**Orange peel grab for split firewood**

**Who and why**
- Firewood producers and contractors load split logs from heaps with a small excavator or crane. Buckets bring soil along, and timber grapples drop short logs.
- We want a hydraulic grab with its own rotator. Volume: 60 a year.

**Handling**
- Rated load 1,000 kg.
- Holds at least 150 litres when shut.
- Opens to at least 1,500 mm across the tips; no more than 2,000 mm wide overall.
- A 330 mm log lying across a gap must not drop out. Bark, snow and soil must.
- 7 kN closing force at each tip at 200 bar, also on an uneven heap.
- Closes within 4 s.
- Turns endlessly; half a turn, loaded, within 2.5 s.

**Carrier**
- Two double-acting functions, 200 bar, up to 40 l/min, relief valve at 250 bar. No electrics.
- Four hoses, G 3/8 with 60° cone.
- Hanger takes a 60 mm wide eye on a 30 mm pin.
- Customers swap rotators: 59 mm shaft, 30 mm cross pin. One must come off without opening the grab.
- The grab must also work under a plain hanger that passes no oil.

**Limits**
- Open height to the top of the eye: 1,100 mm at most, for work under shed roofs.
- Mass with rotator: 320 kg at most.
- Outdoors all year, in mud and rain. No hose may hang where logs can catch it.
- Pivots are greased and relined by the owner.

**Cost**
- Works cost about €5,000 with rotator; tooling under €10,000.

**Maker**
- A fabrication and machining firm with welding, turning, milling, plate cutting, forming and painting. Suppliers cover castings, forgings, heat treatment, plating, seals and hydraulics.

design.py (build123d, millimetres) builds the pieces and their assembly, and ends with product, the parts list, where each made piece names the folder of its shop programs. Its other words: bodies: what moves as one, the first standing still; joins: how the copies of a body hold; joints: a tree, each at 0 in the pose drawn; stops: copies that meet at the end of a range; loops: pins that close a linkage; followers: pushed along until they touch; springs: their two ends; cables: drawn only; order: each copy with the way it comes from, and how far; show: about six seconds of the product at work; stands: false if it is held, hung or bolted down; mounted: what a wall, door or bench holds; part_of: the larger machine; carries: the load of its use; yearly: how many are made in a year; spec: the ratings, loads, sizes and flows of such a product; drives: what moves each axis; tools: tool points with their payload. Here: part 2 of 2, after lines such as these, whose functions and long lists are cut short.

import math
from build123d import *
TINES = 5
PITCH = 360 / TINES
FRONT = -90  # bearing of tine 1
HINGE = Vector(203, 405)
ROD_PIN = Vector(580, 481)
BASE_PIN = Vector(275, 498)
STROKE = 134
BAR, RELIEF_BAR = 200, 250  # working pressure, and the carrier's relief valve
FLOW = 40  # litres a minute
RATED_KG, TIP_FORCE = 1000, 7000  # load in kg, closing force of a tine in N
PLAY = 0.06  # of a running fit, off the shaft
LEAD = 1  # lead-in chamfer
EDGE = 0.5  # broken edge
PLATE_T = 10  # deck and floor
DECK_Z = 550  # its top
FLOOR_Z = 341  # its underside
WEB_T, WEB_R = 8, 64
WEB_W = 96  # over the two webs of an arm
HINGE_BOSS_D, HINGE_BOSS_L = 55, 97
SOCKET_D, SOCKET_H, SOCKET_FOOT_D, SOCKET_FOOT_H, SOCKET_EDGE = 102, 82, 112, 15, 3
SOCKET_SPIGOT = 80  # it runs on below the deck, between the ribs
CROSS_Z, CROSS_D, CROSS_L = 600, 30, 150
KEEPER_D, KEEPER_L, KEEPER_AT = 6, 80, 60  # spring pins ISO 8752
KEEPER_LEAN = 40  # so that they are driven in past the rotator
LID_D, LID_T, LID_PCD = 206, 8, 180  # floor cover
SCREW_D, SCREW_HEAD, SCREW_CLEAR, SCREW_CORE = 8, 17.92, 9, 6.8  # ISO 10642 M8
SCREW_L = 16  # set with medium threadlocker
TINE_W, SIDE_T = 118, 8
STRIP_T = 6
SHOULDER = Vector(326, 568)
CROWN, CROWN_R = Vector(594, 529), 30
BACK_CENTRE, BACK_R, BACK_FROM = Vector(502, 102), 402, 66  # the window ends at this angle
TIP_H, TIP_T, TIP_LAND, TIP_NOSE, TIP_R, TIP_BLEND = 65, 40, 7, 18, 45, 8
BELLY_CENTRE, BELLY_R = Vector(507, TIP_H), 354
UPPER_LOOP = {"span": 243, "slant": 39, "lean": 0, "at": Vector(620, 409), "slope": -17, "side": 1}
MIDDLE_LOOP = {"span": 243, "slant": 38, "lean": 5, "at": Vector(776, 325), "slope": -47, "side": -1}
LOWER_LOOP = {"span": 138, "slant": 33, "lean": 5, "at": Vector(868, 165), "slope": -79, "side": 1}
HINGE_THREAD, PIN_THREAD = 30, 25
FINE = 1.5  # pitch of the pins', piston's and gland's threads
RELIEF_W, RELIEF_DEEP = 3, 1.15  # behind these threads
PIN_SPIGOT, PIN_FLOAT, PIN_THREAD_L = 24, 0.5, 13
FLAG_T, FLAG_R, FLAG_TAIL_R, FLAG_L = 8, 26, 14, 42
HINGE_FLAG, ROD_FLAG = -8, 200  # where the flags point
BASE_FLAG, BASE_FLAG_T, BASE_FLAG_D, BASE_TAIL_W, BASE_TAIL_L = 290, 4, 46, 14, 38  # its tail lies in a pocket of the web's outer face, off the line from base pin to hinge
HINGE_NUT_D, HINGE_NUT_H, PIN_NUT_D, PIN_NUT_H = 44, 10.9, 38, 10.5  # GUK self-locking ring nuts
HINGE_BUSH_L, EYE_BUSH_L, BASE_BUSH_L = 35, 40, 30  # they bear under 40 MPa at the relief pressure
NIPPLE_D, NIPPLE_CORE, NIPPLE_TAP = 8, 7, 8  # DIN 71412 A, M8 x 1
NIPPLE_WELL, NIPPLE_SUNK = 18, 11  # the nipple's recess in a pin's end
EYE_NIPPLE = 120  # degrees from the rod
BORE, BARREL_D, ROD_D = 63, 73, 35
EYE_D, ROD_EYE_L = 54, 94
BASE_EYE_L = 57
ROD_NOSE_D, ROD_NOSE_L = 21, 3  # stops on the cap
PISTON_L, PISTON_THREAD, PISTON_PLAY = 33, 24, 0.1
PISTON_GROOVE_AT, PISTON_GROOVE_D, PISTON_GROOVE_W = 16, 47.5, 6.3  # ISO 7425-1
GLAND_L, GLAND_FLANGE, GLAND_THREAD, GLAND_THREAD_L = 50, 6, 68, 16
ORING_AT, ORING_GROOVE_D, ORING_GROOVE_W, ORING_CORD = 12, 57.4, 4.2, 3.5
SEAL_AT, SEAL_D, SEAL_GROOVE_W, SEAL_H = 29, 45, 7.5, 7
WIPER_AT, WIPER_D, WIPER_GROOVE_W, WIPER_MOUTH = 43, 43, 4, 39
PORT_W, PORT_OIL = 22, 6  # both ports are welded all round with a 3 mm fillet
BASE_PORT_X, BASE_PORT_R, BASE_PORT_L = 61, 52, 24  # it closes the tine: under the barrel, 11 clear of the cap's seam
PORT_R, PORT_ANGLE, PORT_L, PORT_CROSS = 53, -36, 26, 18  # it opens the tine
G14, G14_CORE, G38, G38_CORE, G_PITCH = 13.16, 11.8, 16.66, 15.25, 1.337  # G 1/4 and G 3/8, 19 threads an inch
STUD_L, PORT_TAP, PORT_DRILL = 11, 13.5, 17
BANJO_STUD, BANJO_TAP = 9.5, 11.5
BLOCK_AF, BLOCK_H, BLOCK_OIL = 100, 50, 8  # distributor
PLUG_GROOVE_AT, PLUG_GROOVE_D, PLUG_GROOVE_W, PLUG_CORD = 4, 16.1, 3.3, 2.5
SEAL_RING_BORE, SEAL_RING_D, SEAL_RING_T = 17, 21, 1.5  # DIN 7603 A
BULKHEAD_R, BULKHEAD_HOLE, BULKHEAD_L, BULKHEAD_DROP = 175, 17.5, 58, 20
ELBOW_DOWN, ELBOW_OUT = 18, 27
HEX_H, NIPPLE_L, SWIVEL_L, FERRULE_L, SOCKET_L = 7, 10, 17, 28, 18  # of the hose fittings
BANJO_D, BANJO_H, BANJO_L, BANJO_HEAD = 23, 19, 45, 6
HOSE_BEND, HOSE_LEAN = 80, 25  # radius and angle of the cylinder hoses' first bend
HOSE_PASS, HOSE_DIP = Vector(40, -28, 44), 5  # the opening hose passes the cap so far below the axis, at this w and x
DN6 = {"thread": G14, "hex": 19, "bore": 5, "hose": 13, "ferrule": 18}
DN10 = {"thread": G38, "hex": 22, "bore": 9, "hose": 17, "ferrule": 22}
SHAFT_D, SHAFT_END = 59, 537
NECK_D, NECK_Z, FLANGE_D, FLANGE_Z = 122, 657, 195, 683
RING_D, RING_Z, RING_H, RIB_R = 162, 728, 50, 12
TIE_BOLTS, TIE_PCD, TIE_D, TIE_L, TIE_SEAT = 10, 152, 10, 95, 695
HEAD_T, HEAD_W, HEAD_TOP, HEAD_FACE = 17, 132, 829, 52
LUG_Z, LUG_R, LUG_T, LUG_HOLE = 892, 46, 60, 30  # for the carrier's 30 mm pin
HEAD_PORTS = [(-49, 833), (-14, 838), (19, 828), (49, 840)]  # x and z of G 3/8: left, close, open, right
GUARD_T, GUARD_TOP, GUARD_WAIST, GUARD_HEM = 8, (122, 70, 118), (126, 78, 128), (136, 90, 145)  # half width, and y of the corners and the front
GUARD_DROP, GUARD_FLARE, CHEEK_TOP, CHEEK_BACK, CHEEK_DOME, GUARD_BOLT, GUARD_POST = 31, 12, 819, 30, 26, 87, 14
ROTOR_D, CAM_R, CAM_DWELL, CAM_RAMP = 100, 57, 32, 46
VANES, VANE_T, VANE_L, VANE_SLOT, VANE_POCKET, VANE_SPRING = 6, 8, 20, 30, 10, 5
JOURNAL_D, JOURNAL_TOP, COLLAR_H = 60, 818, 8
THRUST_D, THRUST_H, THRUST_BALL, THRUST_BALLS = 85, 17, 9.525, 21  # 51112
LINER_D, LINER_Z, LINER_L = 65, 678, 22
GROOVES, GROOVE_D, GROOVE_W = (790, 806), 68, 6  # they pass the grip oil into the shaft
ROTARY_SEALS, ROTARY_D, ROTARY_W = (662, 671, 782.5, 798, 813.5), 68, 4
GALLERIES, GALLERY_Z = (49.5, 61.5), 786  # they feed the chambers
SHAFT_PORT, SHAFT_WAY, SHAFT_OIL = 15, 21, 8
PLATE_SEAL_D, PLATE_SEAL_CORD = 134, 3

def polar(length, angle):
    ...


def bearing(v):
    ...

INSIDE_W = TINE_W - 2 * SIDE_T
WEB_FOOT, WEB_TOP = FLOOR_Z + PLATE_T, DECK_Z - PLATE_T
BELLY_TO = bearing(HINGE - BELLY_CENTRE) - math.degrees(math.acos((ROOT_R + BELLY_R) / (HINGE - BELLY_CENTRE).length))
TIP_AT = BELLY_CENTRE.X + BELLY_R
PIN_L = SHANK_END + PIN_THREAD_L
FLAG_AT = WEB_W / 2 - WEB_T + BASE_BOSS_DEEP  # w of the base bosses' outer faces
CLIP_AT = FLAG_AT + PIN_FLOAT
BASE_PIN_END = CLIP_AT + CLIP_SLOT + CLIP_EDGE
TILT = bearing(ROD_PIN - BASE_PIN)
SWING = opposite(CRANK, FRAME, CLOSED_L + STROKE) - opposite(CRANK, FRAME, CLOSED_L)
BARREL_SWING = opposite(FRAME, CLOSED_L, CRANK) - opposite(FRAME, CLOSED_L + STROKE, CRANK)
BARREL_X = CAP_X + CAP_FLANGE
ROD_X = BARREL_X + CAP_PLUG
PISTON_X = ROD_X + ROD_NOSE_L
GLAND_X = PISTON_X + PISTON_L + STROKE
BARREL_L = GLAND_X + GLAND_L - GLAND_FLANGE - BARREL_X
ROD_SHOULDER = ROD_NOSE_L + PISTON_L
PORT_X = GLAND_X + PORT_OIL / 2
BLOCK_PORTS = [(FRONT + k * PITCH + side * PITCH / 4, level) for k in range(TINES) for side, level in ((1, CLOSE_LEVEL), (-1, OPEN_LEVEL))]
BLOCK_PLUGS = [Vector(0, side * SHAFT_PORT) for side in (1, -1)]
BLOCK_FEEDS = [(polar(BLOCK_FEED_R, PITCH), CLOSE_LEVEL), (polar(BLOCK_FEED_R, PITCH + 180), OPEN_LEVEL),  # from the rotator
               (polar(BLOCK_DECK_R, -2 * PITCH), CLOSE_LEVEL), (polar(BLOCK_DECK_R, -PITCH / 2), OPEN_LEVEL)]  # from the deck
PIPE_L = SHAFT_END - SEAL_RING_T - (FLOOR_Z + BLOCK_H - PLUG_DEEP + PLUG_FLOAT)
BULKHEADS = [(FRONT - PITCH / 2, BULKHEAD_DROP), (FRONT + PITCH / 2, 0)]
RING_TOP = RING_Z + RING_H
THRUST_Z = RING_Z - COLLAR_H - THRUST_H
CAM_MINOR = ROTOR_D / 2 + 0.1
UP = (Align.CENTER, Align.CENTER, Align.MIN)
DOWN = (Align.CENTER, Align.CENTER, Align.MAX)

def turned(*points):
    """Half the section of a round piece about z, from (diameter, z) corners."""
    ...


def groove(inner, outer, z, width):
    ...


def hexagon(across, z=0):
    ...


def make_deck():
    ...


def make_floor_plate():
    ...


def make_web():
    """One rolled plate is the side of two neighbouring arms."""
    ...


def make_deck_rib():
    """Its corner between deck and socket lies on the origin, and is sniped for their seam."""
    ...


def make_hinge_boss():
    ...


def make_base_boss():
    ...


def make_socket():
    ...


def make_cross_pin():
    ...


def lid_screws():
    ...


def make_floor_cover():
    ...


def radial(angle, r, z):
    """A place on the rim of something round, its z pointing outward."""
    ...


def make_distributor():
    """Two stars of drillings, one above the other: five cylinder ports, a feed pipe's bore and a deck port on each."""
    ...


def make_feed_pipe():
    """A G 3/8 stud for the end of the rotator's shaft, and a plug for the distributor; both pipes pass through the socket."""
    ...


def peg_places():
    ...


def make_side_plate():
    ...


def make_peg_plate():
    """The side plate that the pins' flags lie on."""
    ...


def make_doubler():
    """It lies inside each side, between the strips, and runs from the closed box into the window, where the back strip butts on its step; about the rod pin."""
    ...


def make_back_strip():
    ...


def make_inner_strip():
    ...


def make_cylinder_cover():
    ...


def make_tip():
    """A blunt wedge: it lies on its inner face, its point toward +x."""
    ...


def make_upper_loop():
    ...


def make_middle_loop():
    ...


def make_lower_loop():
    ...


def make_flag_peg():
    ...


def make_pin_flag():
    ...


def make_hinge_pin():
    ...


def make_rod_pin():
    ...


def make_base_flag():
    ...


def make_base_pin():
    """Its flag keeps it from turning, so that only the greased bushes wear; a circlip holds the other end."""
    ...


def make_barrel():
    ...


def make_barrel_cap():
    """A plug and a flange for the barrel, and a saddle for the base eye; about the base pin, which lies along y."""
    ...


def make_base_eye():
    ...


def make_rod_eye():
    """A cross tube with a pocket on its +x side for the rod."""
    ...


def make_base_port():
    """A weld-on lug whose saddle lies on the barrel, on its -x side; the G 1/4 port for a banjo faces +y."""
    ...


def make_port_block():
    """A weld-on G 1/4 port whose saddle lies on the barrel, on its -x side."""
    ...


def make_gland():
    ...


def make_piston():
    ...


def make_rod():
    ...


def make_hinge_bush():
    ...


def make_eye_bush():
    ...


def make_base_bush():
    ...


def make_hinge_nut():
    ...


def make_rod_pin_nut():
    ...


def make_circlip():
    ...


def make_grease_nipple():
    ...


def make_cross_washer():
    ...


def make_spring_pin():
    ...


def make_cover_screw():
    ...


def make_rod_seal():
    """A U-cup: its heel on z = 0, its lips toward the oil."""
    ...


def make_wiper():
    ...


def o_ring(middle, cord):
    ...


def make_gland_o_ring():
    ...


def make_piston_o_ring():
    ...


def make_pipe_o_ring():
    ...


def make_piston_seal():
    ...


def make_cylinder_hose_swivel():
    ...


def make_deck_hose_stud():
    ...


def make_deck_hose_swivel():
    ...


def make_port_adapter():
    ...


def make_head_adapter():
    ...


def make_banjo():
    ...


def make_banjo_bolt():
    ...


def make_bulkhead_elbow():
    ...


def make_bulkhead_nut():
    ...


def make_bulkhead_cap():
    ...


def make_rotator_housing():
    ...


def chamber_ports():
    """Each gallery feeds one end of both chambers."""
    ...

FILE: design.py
def make_rotator_cam_ring():
    with BuildPart() as ring:
        with BuildSketch(Plane.XY.offset(RING_Z)):
            Circle(RING_D / 2)
            with PolarLocations(TIE_PCD / 2, TIE_BOLTS, 180 / TIE_BOLTS):
                Circle(RIB_R)
                Circle(TIE_D / 2 + 0.25, mode=Mode.SUBTRACT)
            with BuildLine():
                arcs = []
                for half in (0, 180):
                    arcs.append(CenterArc((0, 0), CAM_R, half - CAM_DWELL, 2 * CAM_DWELL))
                    arcs.append(CenterArc((0, 0), CAM_MINOR, half + CAM_DWELL + CAM_RAMP, 180 - 2 * (CAM_DWELL + CAM_RAMP)))
                for one, other in zip(arcs, arcs[1:] + arcs[:1]):
                    Spline(one @ 1, other @ 0, tangents=(one % 1, other % 0))
            make_face(mode=Mode.SUBTRACT)
        extrude(amount=RING_H)
        for z in (RING_Z, RING_TOP - 0.8 * PLATE_SEAL_CORD):
            revolve(groove(PLATE_SEAL_D - 4, PLATE_SEAL_D + 4, z, 0.8 * PLATE_SEAL_CORD), Axis.Z, mode=Mode.SUBTRACT)
        with Locations([at + (0, 0, RING_TOP) for at in chamber_ports()]):
            Cylinder(5, 10, align=DOWN, mode=Mode.SUBTRACT)
    return ring.part


def make_rotator_head():
    flank = math.degrees(math.acos(LUG_R / math.hypot(HEAD_W / 2, LUG_Z - HEAD_TOP))) - bearing(Vector(HEAD_W / 2, LUG_Z - HEAD_TOP))
    wells = [Vector(HEAD_PORTS[0][0], -7), Vector(HEAD_PORTS[1][0], -39), Vector(HEAD_PORTS[2][0], -36), Vector(HEAD_PORTS[3][0], -37)]
    with BuildPart() as head:
        with BuildSketch(Plane.XZ):
            with BuildLine():
                crown = CenterArc((0, LUG_Z), LUG_R, flank, 180 - 2 * flank)
                Polyline(crown @ 1, (-HEAD_W / 2, HEAD_TOP), (-HEAD_W / 2, RING_TOP), (HEAD_W / 2, RING_TOP), (HEAD_W / 2, HEAD_TOP), crown @ 0)
            make_face()
        extrude(amount=LUG_T / 2, both=True)
        fillet([e for e in head.edges() if abs(abs(e.center().Y) - LUG_T / 2) < 0.01 and e.center().Z > RING_TOP + 1], 5)
        with Locations(Plane.XZ.shift_origin((0, 0, LUG_Z))):
            Hole(LUG_HOLE / 2)
        with BuildSketch(Plane.XY.offset(RING_TOP)):
            RectangleRounded(HEAD_W - 2, 2 * HEAD_FACE - 4, 20)
        extrude(amount=HEAD_TOP - RING_TOP)
        with Locations((0, 0, RING_TOP)):
            Cylinder(FLANGE_D / 2, HEAD_T, align=UP)
            Cylinder(JOURNAL_D / 2 + 0.03, JOURNAL_TOP + 2 - RING_TOP, align=UP, mode=Mode.SUBTRACT)
            with PolarLocations(TIE_PCD / 2, TIE_BOLTS, 180 / TIE_BOLTS):
                Cylinder(TIE_D / 2, HEAD_T - 2, align=UP, mode=Mode.SUBTRACT)
            with Locations(chamber_ports()):
                Cylinder(3.5, GALLERY_Z - RING_TOP, align=UP, mode=Mode.SUBTRACT)
            with Locations((GUARD_BOLT, 0), (-GUARD_BOLT, 0)):
                Cylinder(TIE_D / 2, HEAD_T, align=UP, mode=Mode.SUBTRACT)
        for x, z in HEAD_PORTS:
            with Locations(Pos(x, -HEAD_FACE, z) * Rot(90, 0, 0)):
                Cylinder(13, HEAD_FACE - LUG_T / 4, align=DOWN)
        for r in GALLERIES:
            revolve(groove(2 * r - 5, 2 * r + 5, GALLERY_Z - 3, 6), Axis.Z, mode=Mode.SUBTRACT)
        for z in GROOVES:
            revolve(groove(JOURNAL_D, GROOVE_D, z - GROOVE_W / 2, GROOVE_W), Axis.Z, mode=Mode.SUBTRACT)
        for z in ROTARY_SEALS[2:]:
            revolve(groove(JOURNAL_D, ROTARY_D, z - ROTARY_W / 2, ROTARY_W), Axis.Z, mode=Mode.SUBTRACT)
        for (x, z), well, level in zip(HEAD_PORTS, wells, (GALLERY_Z, *GROOVES, GALLERY_Z)):
            with Locations(Pos(x, -HEAD_FACE, z) * Rot(90, 0, 0)):
                Cylinder(G38 / 2, PORT_TAP, align=DOWN, mode=Mode.SUBTRACT)
                Cylinder(4.5, HEAD_FACE + well.Y + 5, align=DOWN, mode=Mode.SUBTRACT)
            with Locations(well + (0, 0, level - 2)):
                Cylinder(3, z - level + 2, align=UP, mode=Mode.SUBTRACT)
            if level in GROOVES:
                with Locations(radial(bearing(well), 0, level)):
                    Cylinder(2.5, well.length, align=UP, mode=Mode.SUBTRACT)
    return head.part


def guard_plan(half, corner, front, z, inset=0):
    with BuildSketch(Plane.XY.offset(z)) as plan:
        with BuildLine():
            ThreePointArc((-half, -corner), (0, -front), (half, -corner))
            Polyline((half, -corner), (GUARD_TOP[0] - inset, CHEEK_BACK), (inset - GUARD_TOP[0], CHEEK_BACK), (-half, -corner))
        make_face()
    return plan.sketch


def make_rotator_guard():
    """A horseshoe whose flared skirt keeps the load off the hoses."""
    seat = RING_TOP + HEAD_T
    top, hem = seat + GUARD_T, seat + GUARD_T - GUARD_DROP
    with BuildPart() as guard:
        loft([guard_plan(*size, z) for size, z in ((GUARD_HEM, hem), (GUARD_WAIST, hem + GUARD_FLARE), (GUARD_TOP, top))])
        extrude(guard_plan(*[size - GUARD_T for size in GUARD_TOP], seat, GUARD_T), hem - seat, dir=(0, 0, 1), mode=Mode.SUBTRACT)
        with BuildSketch(Plane.XZ.offset(-CHEEK_BACK)):
            dome = GUARD_TOP[0] - EDGE - CHEEK_DOME
            with Locations((dome, top), (-dome, top)):
                Ellipse(CHEEK_DOME, CHEEK_TOP - top)
            with Locations((0, top)):
                Rectangle(2 * dome, CHEEK_TOP - top, align=(Align.CENTER, Align.MIN))
                Rectangle(2 * GUARD_TOP[0], GUARD_DROP, align=(Align.CENTER, Align.MAX), mode=Mode.SUBTRACT)
        extrude(amount=CHEEK_BACK + HEAD_FACE)
        with Locations((0, -HEAD_FACE - 1, seat)):
            Box(HEAD_W + 2, 2 * HEAD_W, RING_H, align=(Align.CENTER, Align.MIN, Align.MIN), mode=Mode.SUBTRACT)
        with Locations((GUARD_BOLT, 0, CHEEK_TOP), (-GUARD_BOLT, 0, CHEEK_TOP)):
            Cylinder(GUARD_POST / 2, GUARD_POST, align=UP)
            Hole(TIE_D / 2 + 0.25)
    return guard.part


def make_rotator_shaft():
    collar = RING_Z - COLLAR_H
    with BuildPart() as shaft:
        revolve(turned((0, SHAFT_END), (SHAFT_D - 2, SHAFT_END), (SHAFT_D, SHAFT_END + LEAD), (SHAFT_D, NECK_Z - 2), (JOURNAL_D, NECK_Z), (JOURNAL_D, collar), (THRUST_D - 2, collar),
                       (THRUST_D - 2, RING_Z + PLAY), (ROTOR_D, RING_Z + PLAY), (ROTOR_D, RING_TOP - PLAY), (JOURNAL_D, RING_TOP - PLAY), (JOURNAL_D, JOURNAL_TOP), (0, JOURNAL_TOP)), Axis.Z)
        with Locations(radial(0, 0, CROSS_Z)):
            Hole(CROSS_D / 2)
        with Locations((0, 0, RING_Z)), PolarLocations(VANE_SLOT + PLAY, VANES, 180 / VANES):
            Box(ROTOR_D / 2, VANE_T + 2 * PLAY, RING_H, align=(Align.MIN, Align.CENTER, Align.MIN), mode=Mode.SUBTRACT)
        for side, level in zip((1, -1), GROOVES):
            with Locations((0, side * SHAFT_PORT, SHAFT_END)):
                Cylinder(G38 / 2, PORT_DRILL, align=UP, mode=Mode.SUBTRACT)
            with Locations((0, side * SHAFT_WAY, SHAFT_END + PORT_TAP)):
                Cylinder(SHAFT_OIL / 2, level + 4 - SHAFT_END - PORT_TAP, align=UP, mode=Mode.SUBTRACT)
            with Locations(radial(side * 90, SHAFT_WAY, level)):
                Cylinder(GROOVE_W / 2, JOURNAL_D / 2, align=UP, mode=Mode.SUBTRACT)
    return shaft.part


def make_rotator_vane():
    """Its round edge lies on x = 0, toward +x."""
    with BuildPart() as vane:
        with BuildSketch():
            with Locations((-VANE_T / 2, 0)):
                Circle(VANE_T / 2)
                Rectangle(VANE_L - VANE_T / 2, VANE_T, align=(Align.MAX, Align.CENTER))
        extrude(amount=RING_H / 2 - PLAY, both=True)
        with Locations(radial(0, -VANE_L, 0)):
            Cylinder(VANE_SPRING / 2 + 0.25, VANE_POCKET, align=UP, mode=Mode.SUBTRACT)
    return vane.part


def vane_spring(reach):
    with BuildPart() as spring:
        Cylinder(VANE_SPRING / 2, reach - VANE_L + VANE_POCKET - VANE_SLOT - PLAY, align=UP)
        Hole(VANE_SPRING / 2 - 0.6)
    return spring.part


def plain_ring(bore, outside, length):
    with BuildPart() as ring:
        Cylinder(outside / 2, length)
        Hole(bore / 2)
    return ring.part


def thrust_washer(bore, side):
    thick = (THRUST_H - 0.55 * THRUST_BALL) / 2
    with BuildPart() as washer:
        with Locations((0, 0, side * (THRUST_H - thick) / 2)):
            add(plain_ring(bore, THRUST_D, thick))
        Torus((JOURNAL_D + THRUST_D) / 4, THRUST_BALL / 2 + 0.03, mode=Mode.SUBTRACT)
    return washer.part


def make_rotator_thrust_balls():
    circle = (JOURNAL_D + THRUST_D) / 2
    with BuildPart() as balls:
        add(plain_ring(circle - 11, circle + 11, 3))  # the cage
        with PolarLocations(circle / 2, THRUST_BALLS):
            Sphere(THRUST_BALL / 2)
    return balls.part


def make_rotator_tie_bolt():
    with BuildPart() as bolt:
        Cylinder(TIE_D / 2, TIE_L, align=DOWN)
        Cylinder(8, TIE_D, align=UP)
        extrude(hexagon(8, TIE_D), -5.5, mode=Mode.SUBTRACT)
    return bolt.part


def make_rotator_guard_bolt():
    with BuildPart() as bolt:
        Cylinder(TIE_D / 2, RING_H, align=DOWN)
        extrude(hexagon(16), 6.4)
    return bolt.part


# ---------------------------------------------------------------- places
HUB = Location()
ARMS = [Rot(0, 0, FRONT + k * PITCH) for k in range(TINES)]  # x is r, y is w
FLIP = Rot(180, 0, 0)


def pivot(at, w=0, turn=0):
    """At (r, z) and w of an arm: x turned from r toward z, z across the arm toward -w."""
    return Pos(at.X, w, at.Y) * Rot(90, 0, 0) * Rot(0, 0, turn)


def along(at, slope):
    """At (r, z) of an arm, x rising by slope and y across."""
    return Pos(at.X, 0, at.Y) * Rot(0, -slope, 0)


def on_axis(x):
    """On a cylinder's axis, z toward the rod's eye and x downward."""
    return along(BASE_PIN, TILT) * Pos(x, 0, 0) * Rot(0, 90, 0)


def strip_place(centre, radius, angle):
    """Where a rolled strip begins: it runs toward the tip, and curves about centre."""
    return along(centre + polar(radius, angle), angle - 90) * FLIP


def loop_place(size):
    return along(size["at"], size["slope"]) * Rot(0, 0, 90 - size["side"] * 90) * Pos(0, TINE_W / 2, 0) * Rot(-size["lean"], 0, 0)


def each(*places):
    return [arm * place for arm in ARMS for place in places]


def both_ends(at, length):
    return [pivot(at) * flip * Pos(0, 0, length / 2) for flip in (Location(), FLIP)]


BASE_PORT = on_axis(BASE_PORT_X) * Pos(BASE_PORT_R, 0, 0)
ROD_PORT = on_axis(PORT_X - PORT_CROSS) * Rot(0, 0, PORT_ANGLE) * Pos(PORT_R, 0, 0)
BLOCK = Pos(0, 0, FLOOR_Z)
BLOCK_BANJOS = [BLOCK * radial(angle, BLOCK_AF / 2, level) * Rot(0, 0, 180) for angle, level in BLOCK_PORTS]  # their hoses rise
BANJOS = BLOCK_BANJOS + each(BASE_PORT * radial(90, PORT_W / 2, 0))
DECK_STUDS = [BLOCK * Pos(at) * Pos(0, 0, BLOCK_H) for at, _ in BLOCK_FEEDS[2:]]
PIPES = [Pos(at) * Pos(0, 0, SHAFT_END - SEAL_RING_T) * FLIP for at in BLOCK_PLUGS]
ELBOWS = [Rot(0, 0, angle) * Pos(BULKHEAD_R, 0, WEB_TOP - drop) * Rot(0, 0, 180) for angle, drop in BULKHEADS]
DECK_SWIVELS = [elbow * radial(0, ELBOW_OUT - NIPPLE_L + 1, -ELBOW_DOWN) for elbow in ELBOWS]
CYLINDER_SWIVELS = each(ROD_PORT * FLIP * Pos(0, 0, HEX_H + 1))
VANE_PLACES = [(180 / VANES + k * 360 / VANES, CAM_MINOR if k % 3 == 1 else CAM_R) for k in range(VANES)]
TIE_PLACES = [polar(TIE_PCD / 2, (k + 0.5) * 360 / TIE_BOLTS) for k in range(TIE_BOLTS)]
VANE_Z = RING_Z + RING_H / 2
CROSS = Pos(0, 0, CROSS_Z) * Rot(-KEEPER_LEAN, 0, 0)
THRUST = Pos(0, 0, THRUST_Z + THRUST_H / 2)


def put(piece, places):
    return [place * piece for place in places]


if __name__ == "__main__":
    assembly = Compound(children=[
        HUB * make_rotator_head(),  # Rotator head-1
        HUB * make_rotator_cam_ring(),  # Rotator cam ring-1
        HUB * make_rotator_housing(),  # Rotator housing-1
        HUB * make_rotator_guard(),  # Rotator guard-1
        HUB * make_rotator_shaft(),  # Rotator shaft-1
        *put(make_rotator_vane(), [Rot(0, 0, angle) * Pos(reach, 0, VANE_Z) for angle, reach in VANE_PLACES]),  # Rotator vane
        *put(vane_spring(CAM_R), [radial(angle, VANE_SLOT + PLAY, VANE_Z) for angle, reach in VANE_PLACES if reach == CAM_R]),  # Rotator vane spring
        *put(vane_spring(CAM_MINOR), [radial(angle, VANE_SLOT + PLAY, VANE_Z) for angle, reach in VANE_PLACES if reach == CAM_MINOR]),  # Rotator pressed spring
        THRUST * thrust_washer(JOURNAL_D + 2, -1),  # Rotator housing washer-1
        THRUST * make_rotator_thrust_balls(),  # Rotator thrust balls-1
        THRUST * thrust_washer(JOURNAL_D, 1),  # Rotator shaft washer-1
        Pos(0, 0, LINER_Z + LINER_L / 2) * plain_ring(JOURNAL_D + PLAY, LINER_D, LINER_L),  # Rotator bush-1
        *put(plain_ring(JOURNAL_D, ROTARY_D, ROTARY_W), [Pos(0, 0, z) for z in ROTARY_SEALS]),  # Rotator shaft seal
        *put(o_ring(PLATE_SEAL_D, PLATE_SEAL_CORD), [Pos(0, 0, z) for z in (RING_Z + 0.4 * PLATE_SEAL_CORD, RING_TOP - 0.4 * PLATE_SEAL_CORD)]),  # Rotator O-ring
        *put(make_rotator_tie_bolt(), [Pos(at) * Pos(0, 0, TIE_SEAT) * FLIP for at in TIE_PLACES]),  # Rotator tie bolt
        *put(make_rotator_guard_bolt(), [Pos(side * GUARD_BOLT, 0, CHEEK_TOP + GUARD_POST) for side in (1, -1)]),  # Rotator guard bolt
        *put(make_head_adapter(), [Pos(x, -HEAD_FACE, z) * Rot(90, 0, 0) for x, z in HEAD_PORTS]),  # Head adapter
        *put(make_feed_pipe(), PIPES),  # Feed pipe
        *put(plain_ring(SEAL_RING_BORE, SEAL_RING_D, SEAL_RING_T), [pipe * Pos(0, 0, -SEAL_RING_T / 2) for pipe in PIPES]),  # Pipe washer
        *put(make_pipe_o_ring(), [pipe * Pos(0, 0, PIPE_L - PLUG_GROOVE_AT - PLUG_GROOVE_W / 2) for pipe in PIPES]),  # Pipe O-ring
        BLOCK * make_floor_plate(),  # Floor plate-1
        *put(make_web(), each(Pos(0, 0, WEB_FOOT))),  # Web
        Pos(0, 0, WEB_TOP) * make_deck(),  # Deck-1
        Pos(0, 0, DECK_Z) * make_socket(),  # Socket-1
        *put(make_deck_rib(), each(pivot(Vector(SOCKET_SPIGOT / 2, WEB_TOP), PLATE_T / 2))),  # Deck rib
        *put(make_hinge_boss(), each(pivot(HINGE))),  # Hinge boss
        *put(make_base_boss(), each(*both_ends(BASE_PIN, WEB_W - 2 * WEB_T))),  # Base boss
        *put(make_hinge_bush(), each(*both_ends(HINGE, HINGE_BOSS_L))),  # Hinge bush
        CROSS * Rot(0, 90, 0) * make_cross_pin(),  # Cross pin-1
        *put(make_cross_washer(), [radial(angle, SOCKET_D / 2 + 0.3, CROSS_Z) for angle in (0, 180)]),  # Cross washer
        *put(make_spring_pin(), [CROSS * Pos(side * KEEPER_AT, 0, 0) for side in (1, -1)]),  # Spring pin
        BLOCK * Pos(0, 0, -LID_T) * make_floor_cover(),  # Floor cover-1
        *put(make_cover_screw(), [BLOCK * Pos(at) * Pos(0, 0, -LID_T) * FLIP for at in lid_screws()]),  # Cover screw
        BLOCK * make_distributor(),  # Distributor-1
        *put(make_banjo(), BANJOS),  # Banjo
        *put(make_banjo_bolt(), [at * Pos(0, 0, BANJO_H) for at in BANJOS]),  # Banjo bolt
        *put(make_deck_hose_stud(), DECK_STUDS),  # Deck hose stud
        *put(make_deck_hose_swivel(), DECK_SWIVELS),  # Deck hose swivel
        *put(make_bulkhead_elbow(), ELBOWS),  # Bulkhead elbow
        *put(make_bulkhead_nut(), [ELBOWS[0] * Pos(0, 0, BULKHEAD_DROP + PLATE_T), ELBOWS[1] * Pos(0, 0, PLATE_T), ELBOWS[0] * Pos(0, 0, BULKHEAD_DROP - HEX_H)]),  # Bulkhead nut
        *put(make_bulkhead_cap(), [elbow * Pos(0, 0, BULKHEAD_L - NIPPLE_L) for elbow in ELBOWS]),  # Bulkhead cap
        *put(make_side_plate(), each(pivot(HINGE, -INSIDE_W / 2))),  # Side plate
        *put(make_peg_plate(), each(pivot(HINGE, TINE_W / 2))),  # Peg plate
        *put(make_doubler(), each(pivot(ROD_PIN, SIDE_T - INSIDE_W / 2), pivot(ROD_PIN, INSIDE_W / 2))),  # Doubler
        *put(make_back_strip(), each(strip_place(BACK_CENTRE, BACK_R, BACK_FROM))),  # Back strip
        *put(make_inner_strip(), each(strip_place(BELLY_CENTRE, BELLY_R + STRIP_T, BELLY_TO))),  # Inner strip
        *put(make_cylinder_cover(), each(along(SHOULDER, bearing(CROWN - SHOULDER)) * FLIP)),  # Cylinder cover
        *put(make_tip(), each(along(Vector(TIP_AT, TIP_H), -90))),  # Tip
        *put(make_upper_loop(), each(loop_place(UPPER_LOOP))),  # Upper loop
        *put(make_middle_loop(), each(loop_place(MIDDLE_LOOP))),  # Middle loop
        *put(make_lower_loop(), each(loop_place(LOWER_LOOP))),  # Lower loop
        *put(make_flag_peg(), each(*[pivot(at, TINE_W / 2 + FLAG_T) for at in peg_places()])),  # Flag peg
        *put(make_hinge_pin(), each(pivot(HINGE, TINE_W / 2 + FLAG_T, HINGE_FLAG))),  # Hinge pin
        *put(make_rod_pin(), each(pivot(ROD_PIN, TINE_W / 2 + FLAG_T, ROD_FLAG))),  # Rod pin
        *put(make_pin_flag(), each(pivot(HINGE, TINE_W / 2 + FLAG_T, HINGE_FLAG), pivot(ROD_PIN, TINE_W / 2 + FLAG_T, ROD_FLAG))),  # Pin flag
        *put(make_hinge_nut(), each(pivot(HINGE, -TINE_W / 2 - PIN_FLOAT))),  # Hinge nut
        *put(make_rod_pin_nut(), each(pivot(ROD_PIN, -TINE_W / 2 - PIN_FLOAT))),  # Rod pin nut
        *put(make_base_pin(), each(pivot(BASE_PIN))),  # Base pin
        *put(make_base_flag(), each(pivot(BASE_PIN, FLAG_AT + BASE_FLAG_T, BASE_FLAG))),  # Base flag
        *put(make_circlip(), each(pivot(BASE_PIN, -CLIP_AT))),  # Circlip
        *put(make_grease_nipple(), each(pivot(HINGE, TINE_W / 2 + FLAG_T - PIN_L + NIPPLE_SUNK), pivot(BASE_PIN, NIPPLE_SUNK - BASE_PIN_END),
                                        pivot(ROD_PIN, 0, TILT + 180) * radial(-EYE_NIPPLE, EYE_D / 2, 0))),  # Grease nipple
        *put(make_barrel(), each(on_axis(BARREL_X))),  # Barrel
        *put(make_barrel_cap(), each(on_axis(0))),  # Barrel cap
        *put(make_base_eye(), each(pivot(BASE_PIN, 0, TILT))),  # Base eye
        *put(make_base_port(), each(BASE_PORT)),  # Base port
        *put(make_port_block(), each(ROD_PORT)),  # Port block
        *put(make_port_adapter(), each(ROD_PORT * FLIP)),  # Port adapter
        *put(make_cylinder_hose_swivel(), CYLINDER_SWIVELS),  # Cylinder hose swivel
        *put(make_gland(), each(on_axis(GLAND_X))),  # Gland
        *put(make_gland_o_ring(), each(on_axis(GLAND_X + ORING_AT + ORING_GROOVE_W / 2))),  # Gland O-ring
        *put(make_rod_seal(), each(on_axis(GLAND_X + SEAL_AT + SEAL_GROOVE_W) * FLIP)),  # Rod seal
        *put(make_wiper(), each(on_axis(GLAND_X + WIPER_AT))),  # Wiper
        *put(make_rod(), each(on_axis(ROD_X))),  # Rod
        *put(make_rod_eye(), each(pivot(ROD_PIN, 0, TILT + 180))),  # Rod eye
        *put(make_piston(), each(on_axis(PISTON_X))),  # Piston
        *put(make_piston_seal(), each(on_axis(PISTON_X + PISTON_GROOVE_AT))),  # Piston seal
        *put(make_piston_o_ring(), each(on_axis(PISTON_X + PISTON_L - RELIEF_W / 2))),  # Piston O-ring
        *put(make_base_bush(), each(*both_ends(BASE_PIN, BASE_EYE_L))),  # Base bush
        *put(make_eye_bush(), each(*both_ends(ROD_PIN, ROD_EYE_L))),  # Eye bush
    ])


# ---------------------------------------------------------------- product
S355, YELLOW, BLACK, PLATED = "structural steel S355", "#ffaa00 paint", "#1c1a1a paint", "zinc steel"
ROTATOR = "hydraulic vane rotator 30 kN, 59 mm shaft, 235 cm3 a turn, 250 bar, endless"
CYLINDER_EFFICIENCY, ROTATOR_EFFICIENCY = 0.95, 0.9  # what friction leaves of a cylinder's force and of the rotator's torque
PUSH = CYLINDER_EFFICIENCY * BAR / 10 * math.pi / 4 * BORE**2  # N
ROTATOR_TORQUE = round(ROTATOR_EFFICIENCY * BAR / 10 * RING_H * (CAM_R**2 - (ROTOR_D / 2) ** 2) / 1000)  # N m
TIP_ARM = Vector(TIP_AT, 0) - HINGE
CLOSING_TIME = TINES * math.pi / 4 * BORE**2 * STROKE / 1e6 / FLOW * 60  # s
OPENING_TIME = CLOSING_TIME * (1 - (ROD_D / BORE) ** 2)
X, Y, Z = (1, 0, 0), (0, 1, 0), (0, 0, 1)


def point(place, *local):
    return [round(v, 3) for v in (place * Pos(*local)).position] if local else [round(v, 3) for v in place.position]


def way(place, local=Z, length=1):
    return [round(length * v, 6) for v in (place * Pos(local)).position - place.position]


def made(name, material=S355, finish=YELLOW, **more):
    return {name: {"folder": name.lower().replace(" ", "_"), "material": material, "finish": finish, **more}}


def thread(male, d, pitch, start, end):
    return {"male": male, "d": d, "pitch": pitch, "from": list(start), "to": list(end)}


def axial(male, d, pitch, start, end):
    return thread(male, d, pitch, (0, 0, start), (0, 0, end))


def bought(name, grams, *threads, material="steel", finish=PLATED, **more):
    return {"bought": name, "grams": grams, "material": material, "finish": finish, **({"threads": list(threads)} if threads else {}), **more}


def stud(d):
    return axial(True, d, G_PITCH, -STUD_L, 0)


def numbered(name, count, first=1):
    return [f"{name}-{n}" for n in range(first, first + count)]


def of(k, name, count=1):
    """The copies of a piece that belong to arm k."""
    return numbered(name, count, k * count + 1)


def one(k, name, index=0, count=1):
    return of(k, name, count)[index]


def every(k, *names):
    return [one(k, name) for name in names]


pieces = {
    **made("Floor plate"), **made("Web"), **made("Deck"), **made("Socket"), **made("Deck rib"), **made("Hinge boss"), **made("Base boss"), **made("Floor cover"),
    **made("Distributor", finish=PLATED), **made("Cross pin", "alloy steel 42CrMo4"),
    **made("Feed pipe", "steel C45", PLATED, threads=[axial(True, G38, G_PITCH, -SEAL_RING_T - STUD_L, -RELIEF_W)]),
    **made("Side plate"), **made("Peg plate"), **made("Doubler"), **made("Back strip"), **made("Inner strip"), **made("Cylinder cover"), **made("Tip", "wear steel 450 HB"),
    **made("Upper loop"), **made("Middle loop"), **made("Lower loop"), **made("Flag peg"), **made("Pin flag"), **made("Base flag"),
    **made("Hinge pin", "alloy steel 42CrMo4"), **made("Rod pin", "alloy steel 42CrMo4"), **made("Base pin", "alloy steel 42CrMo4"),
    **made("Barrel", threads=[axial(False, GLAND_THREAD, FINE, BARREL_L - GLAND_THREAD_L, BARREL_L)]),
    **made("Barrel cap"), **made("Base eye"), **made("Rod eye"), **made("Base port"), **made("Port block"),
    **made("Gland", "cast iron", "blackened steel", threads=[axial(True, GLAND_THREAD, FINE, GLAND_L - GLAND_FLANGE - GLAND_THREAD_L, GLAND_L - GLAND_FLANGE - RELIEF_W)]),
    **made("Piston", "cast iron", "cast iron", threads=[axial(False, PISTON_THREAD, FINE, 0, PISTON_L - RELIEF_W)]),
    **made("Rod", "steel C45", "chrome", threads=[axial(True, PISTON_THREAD, FINE, ROD_NOSE_L, ROD_SHOULDER - RELIEF_W)]),
    "Rotator head": bought(ROTATOR, 10700, *[thread(False, G38, G_PITCH, (x, -HEAD_FACE, z), (x, PORT_TAP - HEAD_FACE, z)) for x, z in HEAD_PORTS],
                           *[thread(False, TIE_D, 1.5, at + (0, 0, RING_TOP), at + (0, 0, RING_TOP + HEAD_T - 2)) for at in TIE_PLACES],
                           *[thread(False, TIE_D, 1.5, (x, 0, RING_TOP + HEAD_T), (x, 0, RING_TOP)) for x in (GUARD_BOLT, -GUARD_BOLT)], material="cast steel", finish=BLACK),
    "Rotator cam ring": bought(ROTATOR, 4490, finish=BLACK),
    "Rotator housing": bought(ROTATOR, 9170, material="ductile iron", finish=BLACK),
    "Rotator guard": bought(ROTATOR, 3400, material="ductile iron", finish=BLACK),
    "Rotator shaft": bought(ROTATOR, 7300, *[thread(False, G38, G_PITCH, (0, side * SHAFT_PORT, SHAFT_END), (0, side * SHAFT_PORT, SHAFT_END + PORT_TAP)) for side in (1, -1)], finish="blackened steel"),
    "Rotator vane": bought(ROTATOR, 58, finish="ground steel"),
    "Rotator vane spring": bought(ROTATOR, 0.5, material="spring steel", finish="spring steel"),
    "Rotator pressed spring": bought(ROTATOR, 0.5, material="spring steel", finish="spring steel"),  # the same spring under a vane that is pushed in
    "Rotator housing washer": bought(ROTATOR, 100, material="bearing steel 100Cr6", finish="ground steel"),
    "Rotator thrust balls": bought(ROTATOR, 80, material="bearing steel 100Cr6", finish="bright steel"),
    "Rotator shaft washer": bought(ROTATOR, 110, material="bearing steel 100Cr6", finish="ground steel"),
    "Rotator bush": bought(ROTATOR, 94, material="phosphor bronze", finish="bronze"),
    "Rotator shaft seal": bought(ROTATOR, 4, material="rubber NBR", finish="black rubber"),
    "Rotator O-ring": bought(ROTATOR, 4, material="rubber NBR", finish="black rubber"),
    "Rotator tie bolt": bought(ROTATOR, 72, axial(True, TIE_D, 1.5, -TIE_L, 3 * TIE_D - TIE_L), finish="blackened steel"),
    "Rotator guard bolt": bought(ROTATOR, 42, axial(True, TIE_D, 1.5, -RING_H, 2 * TIE_D - RING_H), finish="blackened steel"),
    "Hinge bush": bought("flanged wrapped bronze bush ISO 3547 35 x 39 x 35, grease pockets", 84, material="phosphor bronze", finish="bronze"),
    "Eye bush": bought("flanged wrapped bronze bush ISO 3547 30 x 34 x 40, grease pockets", 84, material="phosphor bronze", finish="bronze"),
    "Base bush": bought("flanged wrapped bronze bush ISO 3547 35 x 39 x 30, grease pockets", 75, material="phosphor bronze", finish="bronze"),
    "Hinge nut": bought("self-locking ring nut GUK M30x1.5", 66, axial(False, HINGE_THREAD, FINE, 0, HINGE_NUT_H), finish="blackened steel"),
    "Rod pin nut": bought("self-locking ring nut GUK M25x1.5", 47, axial(False, PIN_THREAD, FINE, 0, PIN_NUT_H), finish="blackened steel"),
    "Circlip": bought("shaft circlip DIN 471 35 x 1.5, groove 33 x 1.6", 4, material="spring steel", finish="blackened spring steel", flexible=True),
    "Grease nipple": bought("cone-head lubricating nipple M8x1, straight", 4.4, axial(True, NIPPLE_D, 1, -5.5, 0)),
    "Cross washer": bought("washer DIN 1440 30", 35, finish=YELLOW),
    "Spring pin": bought("slotted spring pin ISO 8752 6 x 80, heavy duty", 11, material="spring steel", finish=YELLOW),  # 6.4 free, drawn closed to its hole
    "Cover screw": {"bought": f"ISO10642 M{SCREW_D}x{SCREW_L}"},
    "Rod seal": bought("hydraulic rod seal 35 x 45 x 7, polyurethane u-cup, 400 bar", 4.2, material="TPU", finish="blue plastic"),
    "Wiper": bought("hydraulic rod wiper 35 x 43 x 4/7, NBR", 2.6, material="rubber NBR", finish="black rubber"),
    "Gland O-ring": bought("O-ring 57 x 3.5, NBR 90", 2.2, material="rubber NBR", finish="black rubber"),
    "Piston O-ring": bought("O-ring 21.6 x 2.4, NBR 90", 0.4, material="rubber NBR", finish="black rubber"),
    "Piston seal": bought("two-piece piston seal 63 x 47.5 x 6.3, ISO 7425-1, polyurethane on NBR, double-acting, 400 bar", 10, material="rubber NBR", finish="black rubber"),
    "Pipe O-ring": bought("O-ring 15.5 x 2.5, NBR 90", 0.3, material="rubber NBR", finish="black rubber"),
    "Pipe washer": bought("copper sealing washer DIN 7603 A 17 x 21 x 1.5", 1.6, material="copper", finish="copper"),
    "Head adapter": bought("hydraulic adapter G3/8 with captive face seal x G3/8 60 degree cone, 400 bar", 45, stud(G38), finish="#5c5c58 paint"),
    "Port adapter": bought("hydraulic adapter G1/4 with captive face seal x G1/4 60 degree cone, 400 bar", 35, stud(G14), axial(True, G14, G_PITCH, HEX_H, HEX_H + NIPPLE_L)),

    "Cylinder hose swivel": bought("crimped hose end DN6, swivel nut G1/4, 400 bar", 65, axial(False, G14, G_PITCH, 0, NIPPLE_L - 1)),
    "Deck hose stud": bought("crimped hose end DN10, male G3/8 with captive face seal, 330 bar", 77, stud(G38)),
    "Deck hose swivel": bought("crimped hose end DN10, swivel nut G3/8, 330 bar", 81, axial(False, G38, G_PITCH, 0, NIPPLE_L - 1), finish="blackened steel"),
    "Banjo": bought("crimped hose end DN6, banjo G1/4 with captive face seals, 350 bar", 62),
    "Banjo bolt": bought("banjo bolt G1/4", 36, axial(True, G14, G_PITCH, -BANJO_H - BANJO_STUD, 4 - BANJO_H)),
    "Bulkhead elbow": bought("hydraulic bulkhead elbow G3/8, 400 bar", 170, axial(True, G38, G_PITCH, 0, BULKHEAD_L),
                             thread(True, G38, G_PITCH, (ELBOW_OUT - STUD_L, 0, -ELBOW_DOWN), (ELBOW_OUT, 0, -ELBOW_DOWN)), finish="#5c5c58 paint"),
    "Bulkhead nut": bought("bulkhead lock nut G3/8", 15, axial(False, G38, G_PITCH, 0, HEX_H), finish="#5c5c58 paint"),
    "Bulkhead cap": bought("hydraulic blanking cap G3/8, 400 bar", 34, axial(False, G38, G_PITCH, 0, NIPPLE_L), finish="#5c5c58 paint"),
}

CASE = ["Rotator head-1", "Rotator cam ring-1", "Rotator housing-1", "Rotator guard-1", "Rotator housing washer-1", "Rotator thrust balls-1", "Rotator bush-1",
        *numbered("Rotator shaft seal", len(ROTARY_SEALS)), *numbered("Rotator O-ring", 2), *numbered("Rotator tie bolt", TIE_BOLTS), *numbered("Rotator guard bolt", 2)]
VANE_SPRINGS = ["Rotator vane spring-1", "Rotator pressed spring-1", "Rotator vane spring-2", "Rotator vane spring-3", "Rotator pressed spring-2", "Rotator vane spring-4"]
ROTOR = ["Rotator shaft-1", "Rotator shaft washer-1", *VANE_SPRINGS]
LOOPS = ["Upper loop", "Middle loop", "Lower loop"]
STRIPS = ["Inner strip", "Back strip", "Cylinder cover"]

bodies = {
    "rotator case": CASE + numbered("Head adapter", 4),
    "hub": [*ROTOR, "Floor plate-1", "Deck-1", "Socket-1", "Cross pin-1", "Floor cover-1", "Distributor-1", *numbered("Cover screw", len(lid_screws())), *numbered("Bulkhead nut", 3),
            *[copy for name in ("Feed pipe", "Pipe washer", "Pipe O-ring", "Cross washer", "Spring pin", "Deck hose stud", "Deck hose swivel", "Bulkhead elbow", "Bulkhead cap")
              for copy in numbered(name, 2)]],
}
joints = [{"name": "rotator", "type": "hinge", "on": "rotator case", "moves": "hub", "at": point(HUB, 0, 0, VANE_Z), "axis": Z}]
drives = [{"joint": "rotator", "by": ["Rotator cam ring-1", "Rotator shaft-1"], "rated": ROTATOR_TORQUE, "peak": round(ROTATOR_TORQUE * RELIEF_BAR / BAR), "speed": 120}]
joins = [["Deck-1", "Socket-1", "weld"], ["Rotator bush-1", "Rotator housing-1", "press"], *[[pin, "Cross pin-1", "press"] for pin in numbered("Spring pin", 2)]]  # all welds are MAG
stops, loops, followers, springs, cables, tools = [], [], [], [], [], []

for n, ((angle, reach), spring) in enumerate(zip(VANE_PLACES, VANE_SPRINGS), 1):
    slot = radial(angle, 0, VANE_Z)
    bodies[f"vane {n}"] = [f"Rotator vane-{n}"]
    joints.append({"name": f"vane {n}", "type": "slide", "on": "hub", "moves": f"vane {n}", "at": point(slot, 0, 0, reach), "axis": way(slot), "range": [CAM_MINOR - reach, CAM_R - reach]})
    followers.append({"joint": f"vane {n}", "between": [f"Rotator vane-{n}", "Rotator cam ring-1"], "toward": 1})
    springs.append({"copy": spring, "from": ["hub", point(slot, 0, 0, VANE_SLOT + PLAY)], "to": [f"vane {n}", point(slot, 0, 0, reach - VANE_L + VANE_POCKET)]})

for k, arm in enumerate(ARMS):
    tine, barrel, rod = f"tine {k + 1}", f"barrel {k + 1}", f"rod {k + 1}"
    webs, sides = [one(k, "Web"), one((k - 1) % TINES, "Web")], every(k, "Side plate", "Peg plate")
    nipples, flags = of(k, "Grease nipple", 3), of(k, "Pin flag", 2)
    bodies["hub"] += [*every(k, "Web", "Deck rib", "Hinge boss", "Base pin", "Base flag", "Circlip"), nipples[1],
                      *[copy for name in ("Base boss", "Hinge bush", "Banjo", "Banjo bolt") for copy in of(k, name, 2)]]
    bodies[tine] = [*sides, *every(k, *STRIPS, *LOOPS, "Tip", "Hinge pin", "Rod pin", "Hinge nut", "Rod pin nut"), *of(k, "Doubler", 2), *of(k, "Flag peg", 2), *flags, nipples[0]]
    bodies[barrel] = [*every(k, "Barrel", "Barrel cap", "Base eye", "Base port", "Port block", "Port adapter", "Cylinder hose swivel", "Gland", "Gland O-ring", "Rod seal", "Wiper"),
                      *every(2 * TINES + k, "Banjo", "Banjo bolt"), *of(k, "Base bush", 2)]
    bodies[rod] = [*every(k, "Rod", "Rod eye", "Piston", "Piston seal", "Piston O-ring"), *of(k, "Eye bush", 2), nipples[2]]
    joins += [[a, b, "weld"] for a, b in [
        (webs[0], "Floor plate-1"), (webs[0], "Deck-1"), *[(one(k, "Deck rib"), part) for part in ("Deck-1", "Socket-1")],
        *[(one(k, "Hinge boss"), web) for web in webs], *zip(of(k, "Base boss", 2), webs[::-1]),
        *zip(of(k, "Doubler", 2), sides), *[(doubler, one(k, "Back strip")) for doubler in of(k, "Doubler", 2)],
        *[(part, side) for part in every(k, *STRIPS, "Tip") for side in sides], *[(one(k, "Tip"), strip) for strip in every(k, *STRIPS[:2])],
        *zip(every(k, *LOOPS), (sides[1], sides[0], sides[1])), *[(peg, sides[1]) for peg in of(k, "Flag peg", 2)], *zip(flags, every(k, "Hinge pin", "Rod pin")), every(k, "Base flag", "Base pin"),
        *[every(k, part, "Barrel") for part in ("Barrel cap", "Base port", "Port block")], every(k, "Barrel cap", "Base eye"), every(k, "Rod", "Rod eye")]]
    joins += [[bush, one(k, seat), "press"] for name, seat in (("Hinge bush", "Hinge boss"), ("Base bush", "Base eye"), ("Eye bush", "Rod eye")) for bush in of(k, name, 2)]
    joins += [[*every(k, *pair), "glue"] for pair in (("Piston", "Rod"), ("Gland", "Barrel"))]  # threadlocker: strong on the piston, medium on the gland
    joints += [
        {"name": tine, "type": "hinge", "on": "hub", "moves": tine, "at": point(arm * pivot(HINGE)), "axis": way(arm, Y), "range": [0, round(SWING, 2)]},
        {"name": barrel, "type": "hinge", "on": "hub", "moves": barrel, "at": point(arm * pivot(BASE_PIN)), "axis": way(arm, Y), "range": [0, round(BARREL_SWING, 2)]},
        {"name": rod, "type": "slide", "on": barrel, "moves": rod, "at": point(arm * on_axis(GLAND_X)), "axis": way(arm * on_axis(0)), "range": [0, STROKE]}]
    loops.append({"between": [rod, tine], "at": point(arm * pivot(ROD_PIN)), "axis": way(arm, Y)})
    # Shut, neighbouring tips stand 3 mm apart; welding may close that, and the tips then stop each other just before the pistons do.
    stops += [{"joint": rod, "at": 0, "between": every(k, "Rod", "Barrel cap")}, {"joint": rod, "at": STROKE, "between": every(k, "Piston", "Gland")}]
    # Force and speed are those of closing; it opens with 69% of the force, and that much sooner
    drives.append({"joint": rod, "by": every(k, "Barrel", "Piston"), "rated": round(PUSH), "peak": round(PUSH * RELIEF_BAR / BAR), "speed": round(STROKE / CLOSING_TIME)})
    tools.append({"on": one(k, "Tip"), "at": point(arm, TIP_AT, 0, 0), "payload_kg": RATED_KG / TINES})


def hose(size, *through):
    return {"d": size["hose"], "finish": "black rubber", "through": [list(p) for p in through]}


def mouth(body, place, z, out):
    """The floor and the rim of a ferrule that starts at z; the hose leaves it (out = 1) or enters it."""
    return [(body, point(place, 0, 0, z + FERRULE_L - deep), way(place, Z, out)) for deep in (SOCKET_L, 0)][::out]


def banjo_mouth(body, banjo, out):
    return mouth(body, banjo * radial(0, 0, BANJO_H / 2), BANJO_L - FERRULE_L, out)


# The carrier supplies two double-acting functions at 200 bar, and holds the valves, the 250 bar relief valve and the stop; there are no electrics.
# Turn, 5 l/min: head adapters 1 and 4 > galleries in the head > the two vane chambers.
# Grip, 40 l/min: head adapters 2 (close) and 3 (open) > ring grooves > shaft drillings > two feed pipes > distributor > ten DN6 hoses > cylinders.
# The capped deck fittings reach the same galleries by two DN10 hoses; they take the grip lines when the grab hangs without this rotator and plugs stop the pipes' bores
# All hoses are compact two-wire braid, ISO 11237 R19, 280 bar, whose least bend radius is 50 in DN6 and 65 in DN10.
for k, arm in enumerate(ARMS):
    barrel, passing = f"barrel {k + 1}", arm * on_axis(0) * Pos(HOSE_PASS) * Rot(0, HOSE_DIP, 0)
    ends = [banjo_mouth(barrel, BANJOS[2 * TINES + k], -1), [(barrel, point(passing), way(passing)), *mouth(barrel, CYLINDER_SWIVELS[k], SWIVEL_L, -1)]]
    for banjo, end in zip(BANJOS[2 * k:], ends):
        start = banjo_mouth("hub", banjo, 1)
        rise = Pos(start[1][1]) * arm * along(Vector(HOSE_BEND, 0) + polar(HOSE_BEND, 180 - HOSE_LEAN), 90 - HOSE_LEAN)
        cables.append(hose(DN6, *start, ("hub", point(rise), way(rise, X)), *end))
for swivel, port in zip(DECK_SWIVELS, DECK_STUDS):
    cables.append(hose(DN10, *mouth("hub", swivel, SWIVEL_L, 1), *mouth("hub", port, HEX_H, -1)))


def oil(start, end, bore):
    return {"of": "oil", "bar": BAR, "in": start, "out": end, "bore": bore}


CHAMBERS = [on_axis(x) * Pos(BORE / 2 - 2, 0, 0) for x in (PISTON_X, GLAND_X - STROKE / 2)]  # behind the piston, and round the rod
HOSE_ENDS = [point(BANJOS[2 * TINES], BANJO_L - FERRULE_L, 0, BANJO_H / 2), point(CYLINDER_SWIVELS[0], 0, 0, SWIVEL_L)]
flows = []  # to close and to open tine 1, from the rotator's head on; the other four are piped alike
for n, (x, z) in enumerate(HEAD_PORTS[1:3]):
    flows += [oil([x, -HEAD_FACE, z], point(BANJOS[n], BANJO_L - FERRULE_L, 0, BANJO_H / 2), 4), oil(HOSE_ENDS[n], point(ARMS[0] * CHAMBERS[n]), 3)]


def step(copies, place, local=Z, travel=60):
    return {"put": [copies] if isinstance(copies, str) else list(copies), "from": way(place, local), "travel": travel}


def route(copy, *moves):
    return {"put": [copy], "path": [list(move) for move in moves]}


def group(name, first, *steps):
    return {"group": name, "steps": [{"put": [first] if isinstance(first, str) else first}, *steps]}


def bush_steps(k, copies, at, length):
    return [step(copy, ARMS[k] * end, travel=2 * EYE_BUSH_L) for copy, end in zip(copies, both_ends(at, length))]


# Each weldment is bored and painted before anything is pressed into it or pinned to it.
order = [{"put": ["Floor plate-1"]}, step(numbered("Web", TINES), HUB, travel=220)]
for k, arm in enumerate(ARMS):
    order += [route(copy, way(arm * end, Z, -2 * WEB_T), way(arm, X, 100)) for copy, end in zip(of(k, "Base boss", 2), both_ends(BASE_PIN, 0))]
    order.append(step(one(k, "Hinge boss"), arm, Y, 110))
order += [group("deck", "Deck-1", step("Socket-1", HUB), step(numbered("Deck rib", TINES), HUB, (0, 0, -1))), step("@deck", HUB, travel=80)]
for k in range(TINES):
    order += bush_steps(k, of(k, "Hinge bush", 2), HINGE, HINGE_BOSS_L)
for n, (elbow, swivel) in enumerate(zip(ELBOWS, DECK_SWIVELS)):
    first = [group("low bulkhead", "Bulkhead elbow-1", step("Bulkhead nut-3", HUB))] if n == 0 else []
    order += [*first, route("@low bulkhead" if first else "Bulkhead elbow-2", [0, 0, -70], way(elbow, X, -250)), step(f"Bulkhead nut-{n + 1}", HUB), step(f"Bulkhead cap-{n + 1}", HUB),
              route(f"Deck hose swivel-{n + 1}", way(swivel, Z, 50), [0, 0, -60], way(swivel, Z, 60), [0, 0, -200])]
# The floor cover is the distributor's bracket. For service the deck hoses' nuts and the cover's five outer screws come off, and both sink clear of the floor on the hoses' slack.
screws = numbered("Cover screw", len(lid_screws()))
order += [group("distributor", "Floor cover-1", step("Distributor-1", HUB), step(screws[TINES:], HUB, (0, 0, -1)), step(numbered("Deck hose stud", 2), HUB),
                *[step(f"{name}-{n}", banjo, travel=40) for n, banjo in enumerate(BLOCK_BANJOS, 1) for name in ("Banjo", "Banjo bolt")]),
          step("@distributor", HUB, (0, 0, -1), 140), step(screws[:TINES], HUB, (0, 0, -1))]
for k, arm in enumerate(ARMS):
    axis, n = arm * on_axis(0), k + 1
    nipples, flags = of(k, "Grease nipple", 3), of(k, "Pin flag", 2)
    out, across, back = (0, 0, 1), (0, 1, 0), (0, 0, -1)
    order += [
        group(f"gland {n}", one(k, "Gland"), step(one(k, "Rod seal"), axis, out), step(one(k, "Wiper"), axis, out), step(one(k, "Gland O-ring"), axis, back)),
        group(f"piston {n}", one(k, "Piston"), step(one(k, "Piston seal"), axis, back)),
        group(f"rod {n}", one(k, "Rod eye"), step(one(k, "Rod"), axis, back), *bush_steps(k, of(k, "Eye bush", 2), ROD_PIN, ROD_EYE_L),
              step(nipples[2], arm * pivot(ROD_PIN, 0, TILT + 180) * radial(-EYE_NIPPLE, 0, 0)), step(f"@gland {n}", axis, back, 240),
              step(one(k, "Piston O-ring"), axis, back), step(f"@piston {n}", axis, back)),
        group(f"cylinder {n}", one(k, "Barrel"), step(one(k, "Base port"), arm * BASE_PORT, X), step(one(k, "Port block"), arm * ROD_PORT, X),
              step(one(k, "Barrel cap"), axis, back), step(one(k, "Base eye"), axis, back), *bush_steps(k, of(k, "Base bush", 2), BASE_PIN, BASE_EYE_L),
              step(one(k, "Port adapter"), axis, back, 30), step(f"@rod {n}", axis, out, 240)),
        step(f"@cylinder {n}", axis, out, 120),
        group(f"base pin {n}", one(k, "Base pin"), step(one(k, "Base flag"), arm, across), step(nipples[1], arm * pivot(BASE_PIN))), step(f"@base pin {n}", arm, across, 110),
        step(one(k, "Circlip"), arm * pivot(BASE_PIN), travel=20),
        route(one(2 * TINES + k, "Banjo"), way(arm, Y, 2), way(axis, Z, 50), way(axis, X, 60)), step(one(2 * TINES + k, "Banjo bolt"), arm, across),
        route(one(k, "Cylinder hose swivel"), way(axis, Z, -NIPPLE_L), way(arm * ROD_PORT, X, 60)),
        group(f"side {n}", one(k, "Side plate"), step(one(k, "Doubler", 0, 2), arm, across)),
        group(f"tine {n}", one(k, "Peg plate"), step(of(k, "Flag peg", 2), arm, across), step(one(k, "Doubler", 1, 2), arm * pivot(HINGE)),
              step(every(k, *STRIPS), arm * pivot(HINGE)), step(f"@side {n}", arm * pivot(HINGE)),
              step(one(k, "Tip"), arm, back), step(every(k, "Upper loop", "Lower loop"), arm, across), step(one(k, "Middle loop"), arm * pivot(HINGE))),
        step(f"@tine {n}", arm, X, 480),
        group(f"hinge pin {n}", one(k, "Hinge pin"), step(flags[0], arm, across), step(nipples[0], arm * pivot(HINGE))), step(f"@hinge pin {n}", arm, across, 150),
        group(f"rod pin {n}", one(k, "Rod pin"), step(flags[1], arm, across)), step(f"@rod pin {n}", arm, across, 150),
        step(every(k, "Hinge nut", "Rod pin nut"), arm * pivot(HINGE), travel=30)]
# The rotator's feed pipes plug in as it is lowered, so it comes off again with the cross pin alone.
order += [group("rotator", CASE + ROTOR + numbered("Rotator vane", VANES), step(numbered("Head adapter", 4), HUB, (0, -1, 0)),
                *[step(numbered(name, 2), HUB, (0, 0, -1)) for name in ("Pipe washer", "Feed pipe", "Pipe O-ring")]),
          step("@rotator", HUB, travel=280), step("Cross pin-1", HUB, X, 160), step("Cross washer-1", HUB, X, 40), step("Cross washer-2", HUB, (-1, 0, 0), 40),
          *[route(pin, way(CROSS, Z, (KEEPER_L + CROSS_D) / 2 + 2), way(HUB, X, side * 150)) for pin, side in zip(numbered("Spring pin", 2), (1, -1))]]


def grip(stroke):
    return {f"rod {k + 1}": stroke for k in range(TINES)}


product = {
    "name": "Five-tine hydraulic firewood grab with rotator",
    "yearly": 60,
    "pieces": pieces, "bodies": bodies, "joins": joins, "joints": joints, "stops": stops, "loops": loops, "followers": followers, "springs": springs,
    "drives": drives, "tools": tools, "cables": cables, "order": order,
    "show": [{"move": grip(STROKE), "seconds": round(CLOSING_TIME, 1)}, {"move": {"rotator": 180}, "seconds": 1.5}, {"move": grip(0), "seconds": round(OPENING_TIME, 1)}],
    "stands": False, "mounted": ["Rotator head-1"], "part_of": "excavator",
    "carries": [{"on": numbered("Tip", TINES), "newtons": round(9.81 * RATED_KG)}],
    "spec": {
        "grams": 275000,
        "flows": flows,
        "loads": [{"in": copy, "bar": RELIEF_BAR} for copy in [*numbered("Barrel", TINES), *numbered("Feed pipe", 2), "Distributor-1"]],
        "work": [{"drive": "rod 1", "by": "fluid", "out": "tine 1", "travel": round(SWING), "newtons": round(TIP_FORCE * TIP_ARM.length), "rated": round(PUSH)}],
    },
}
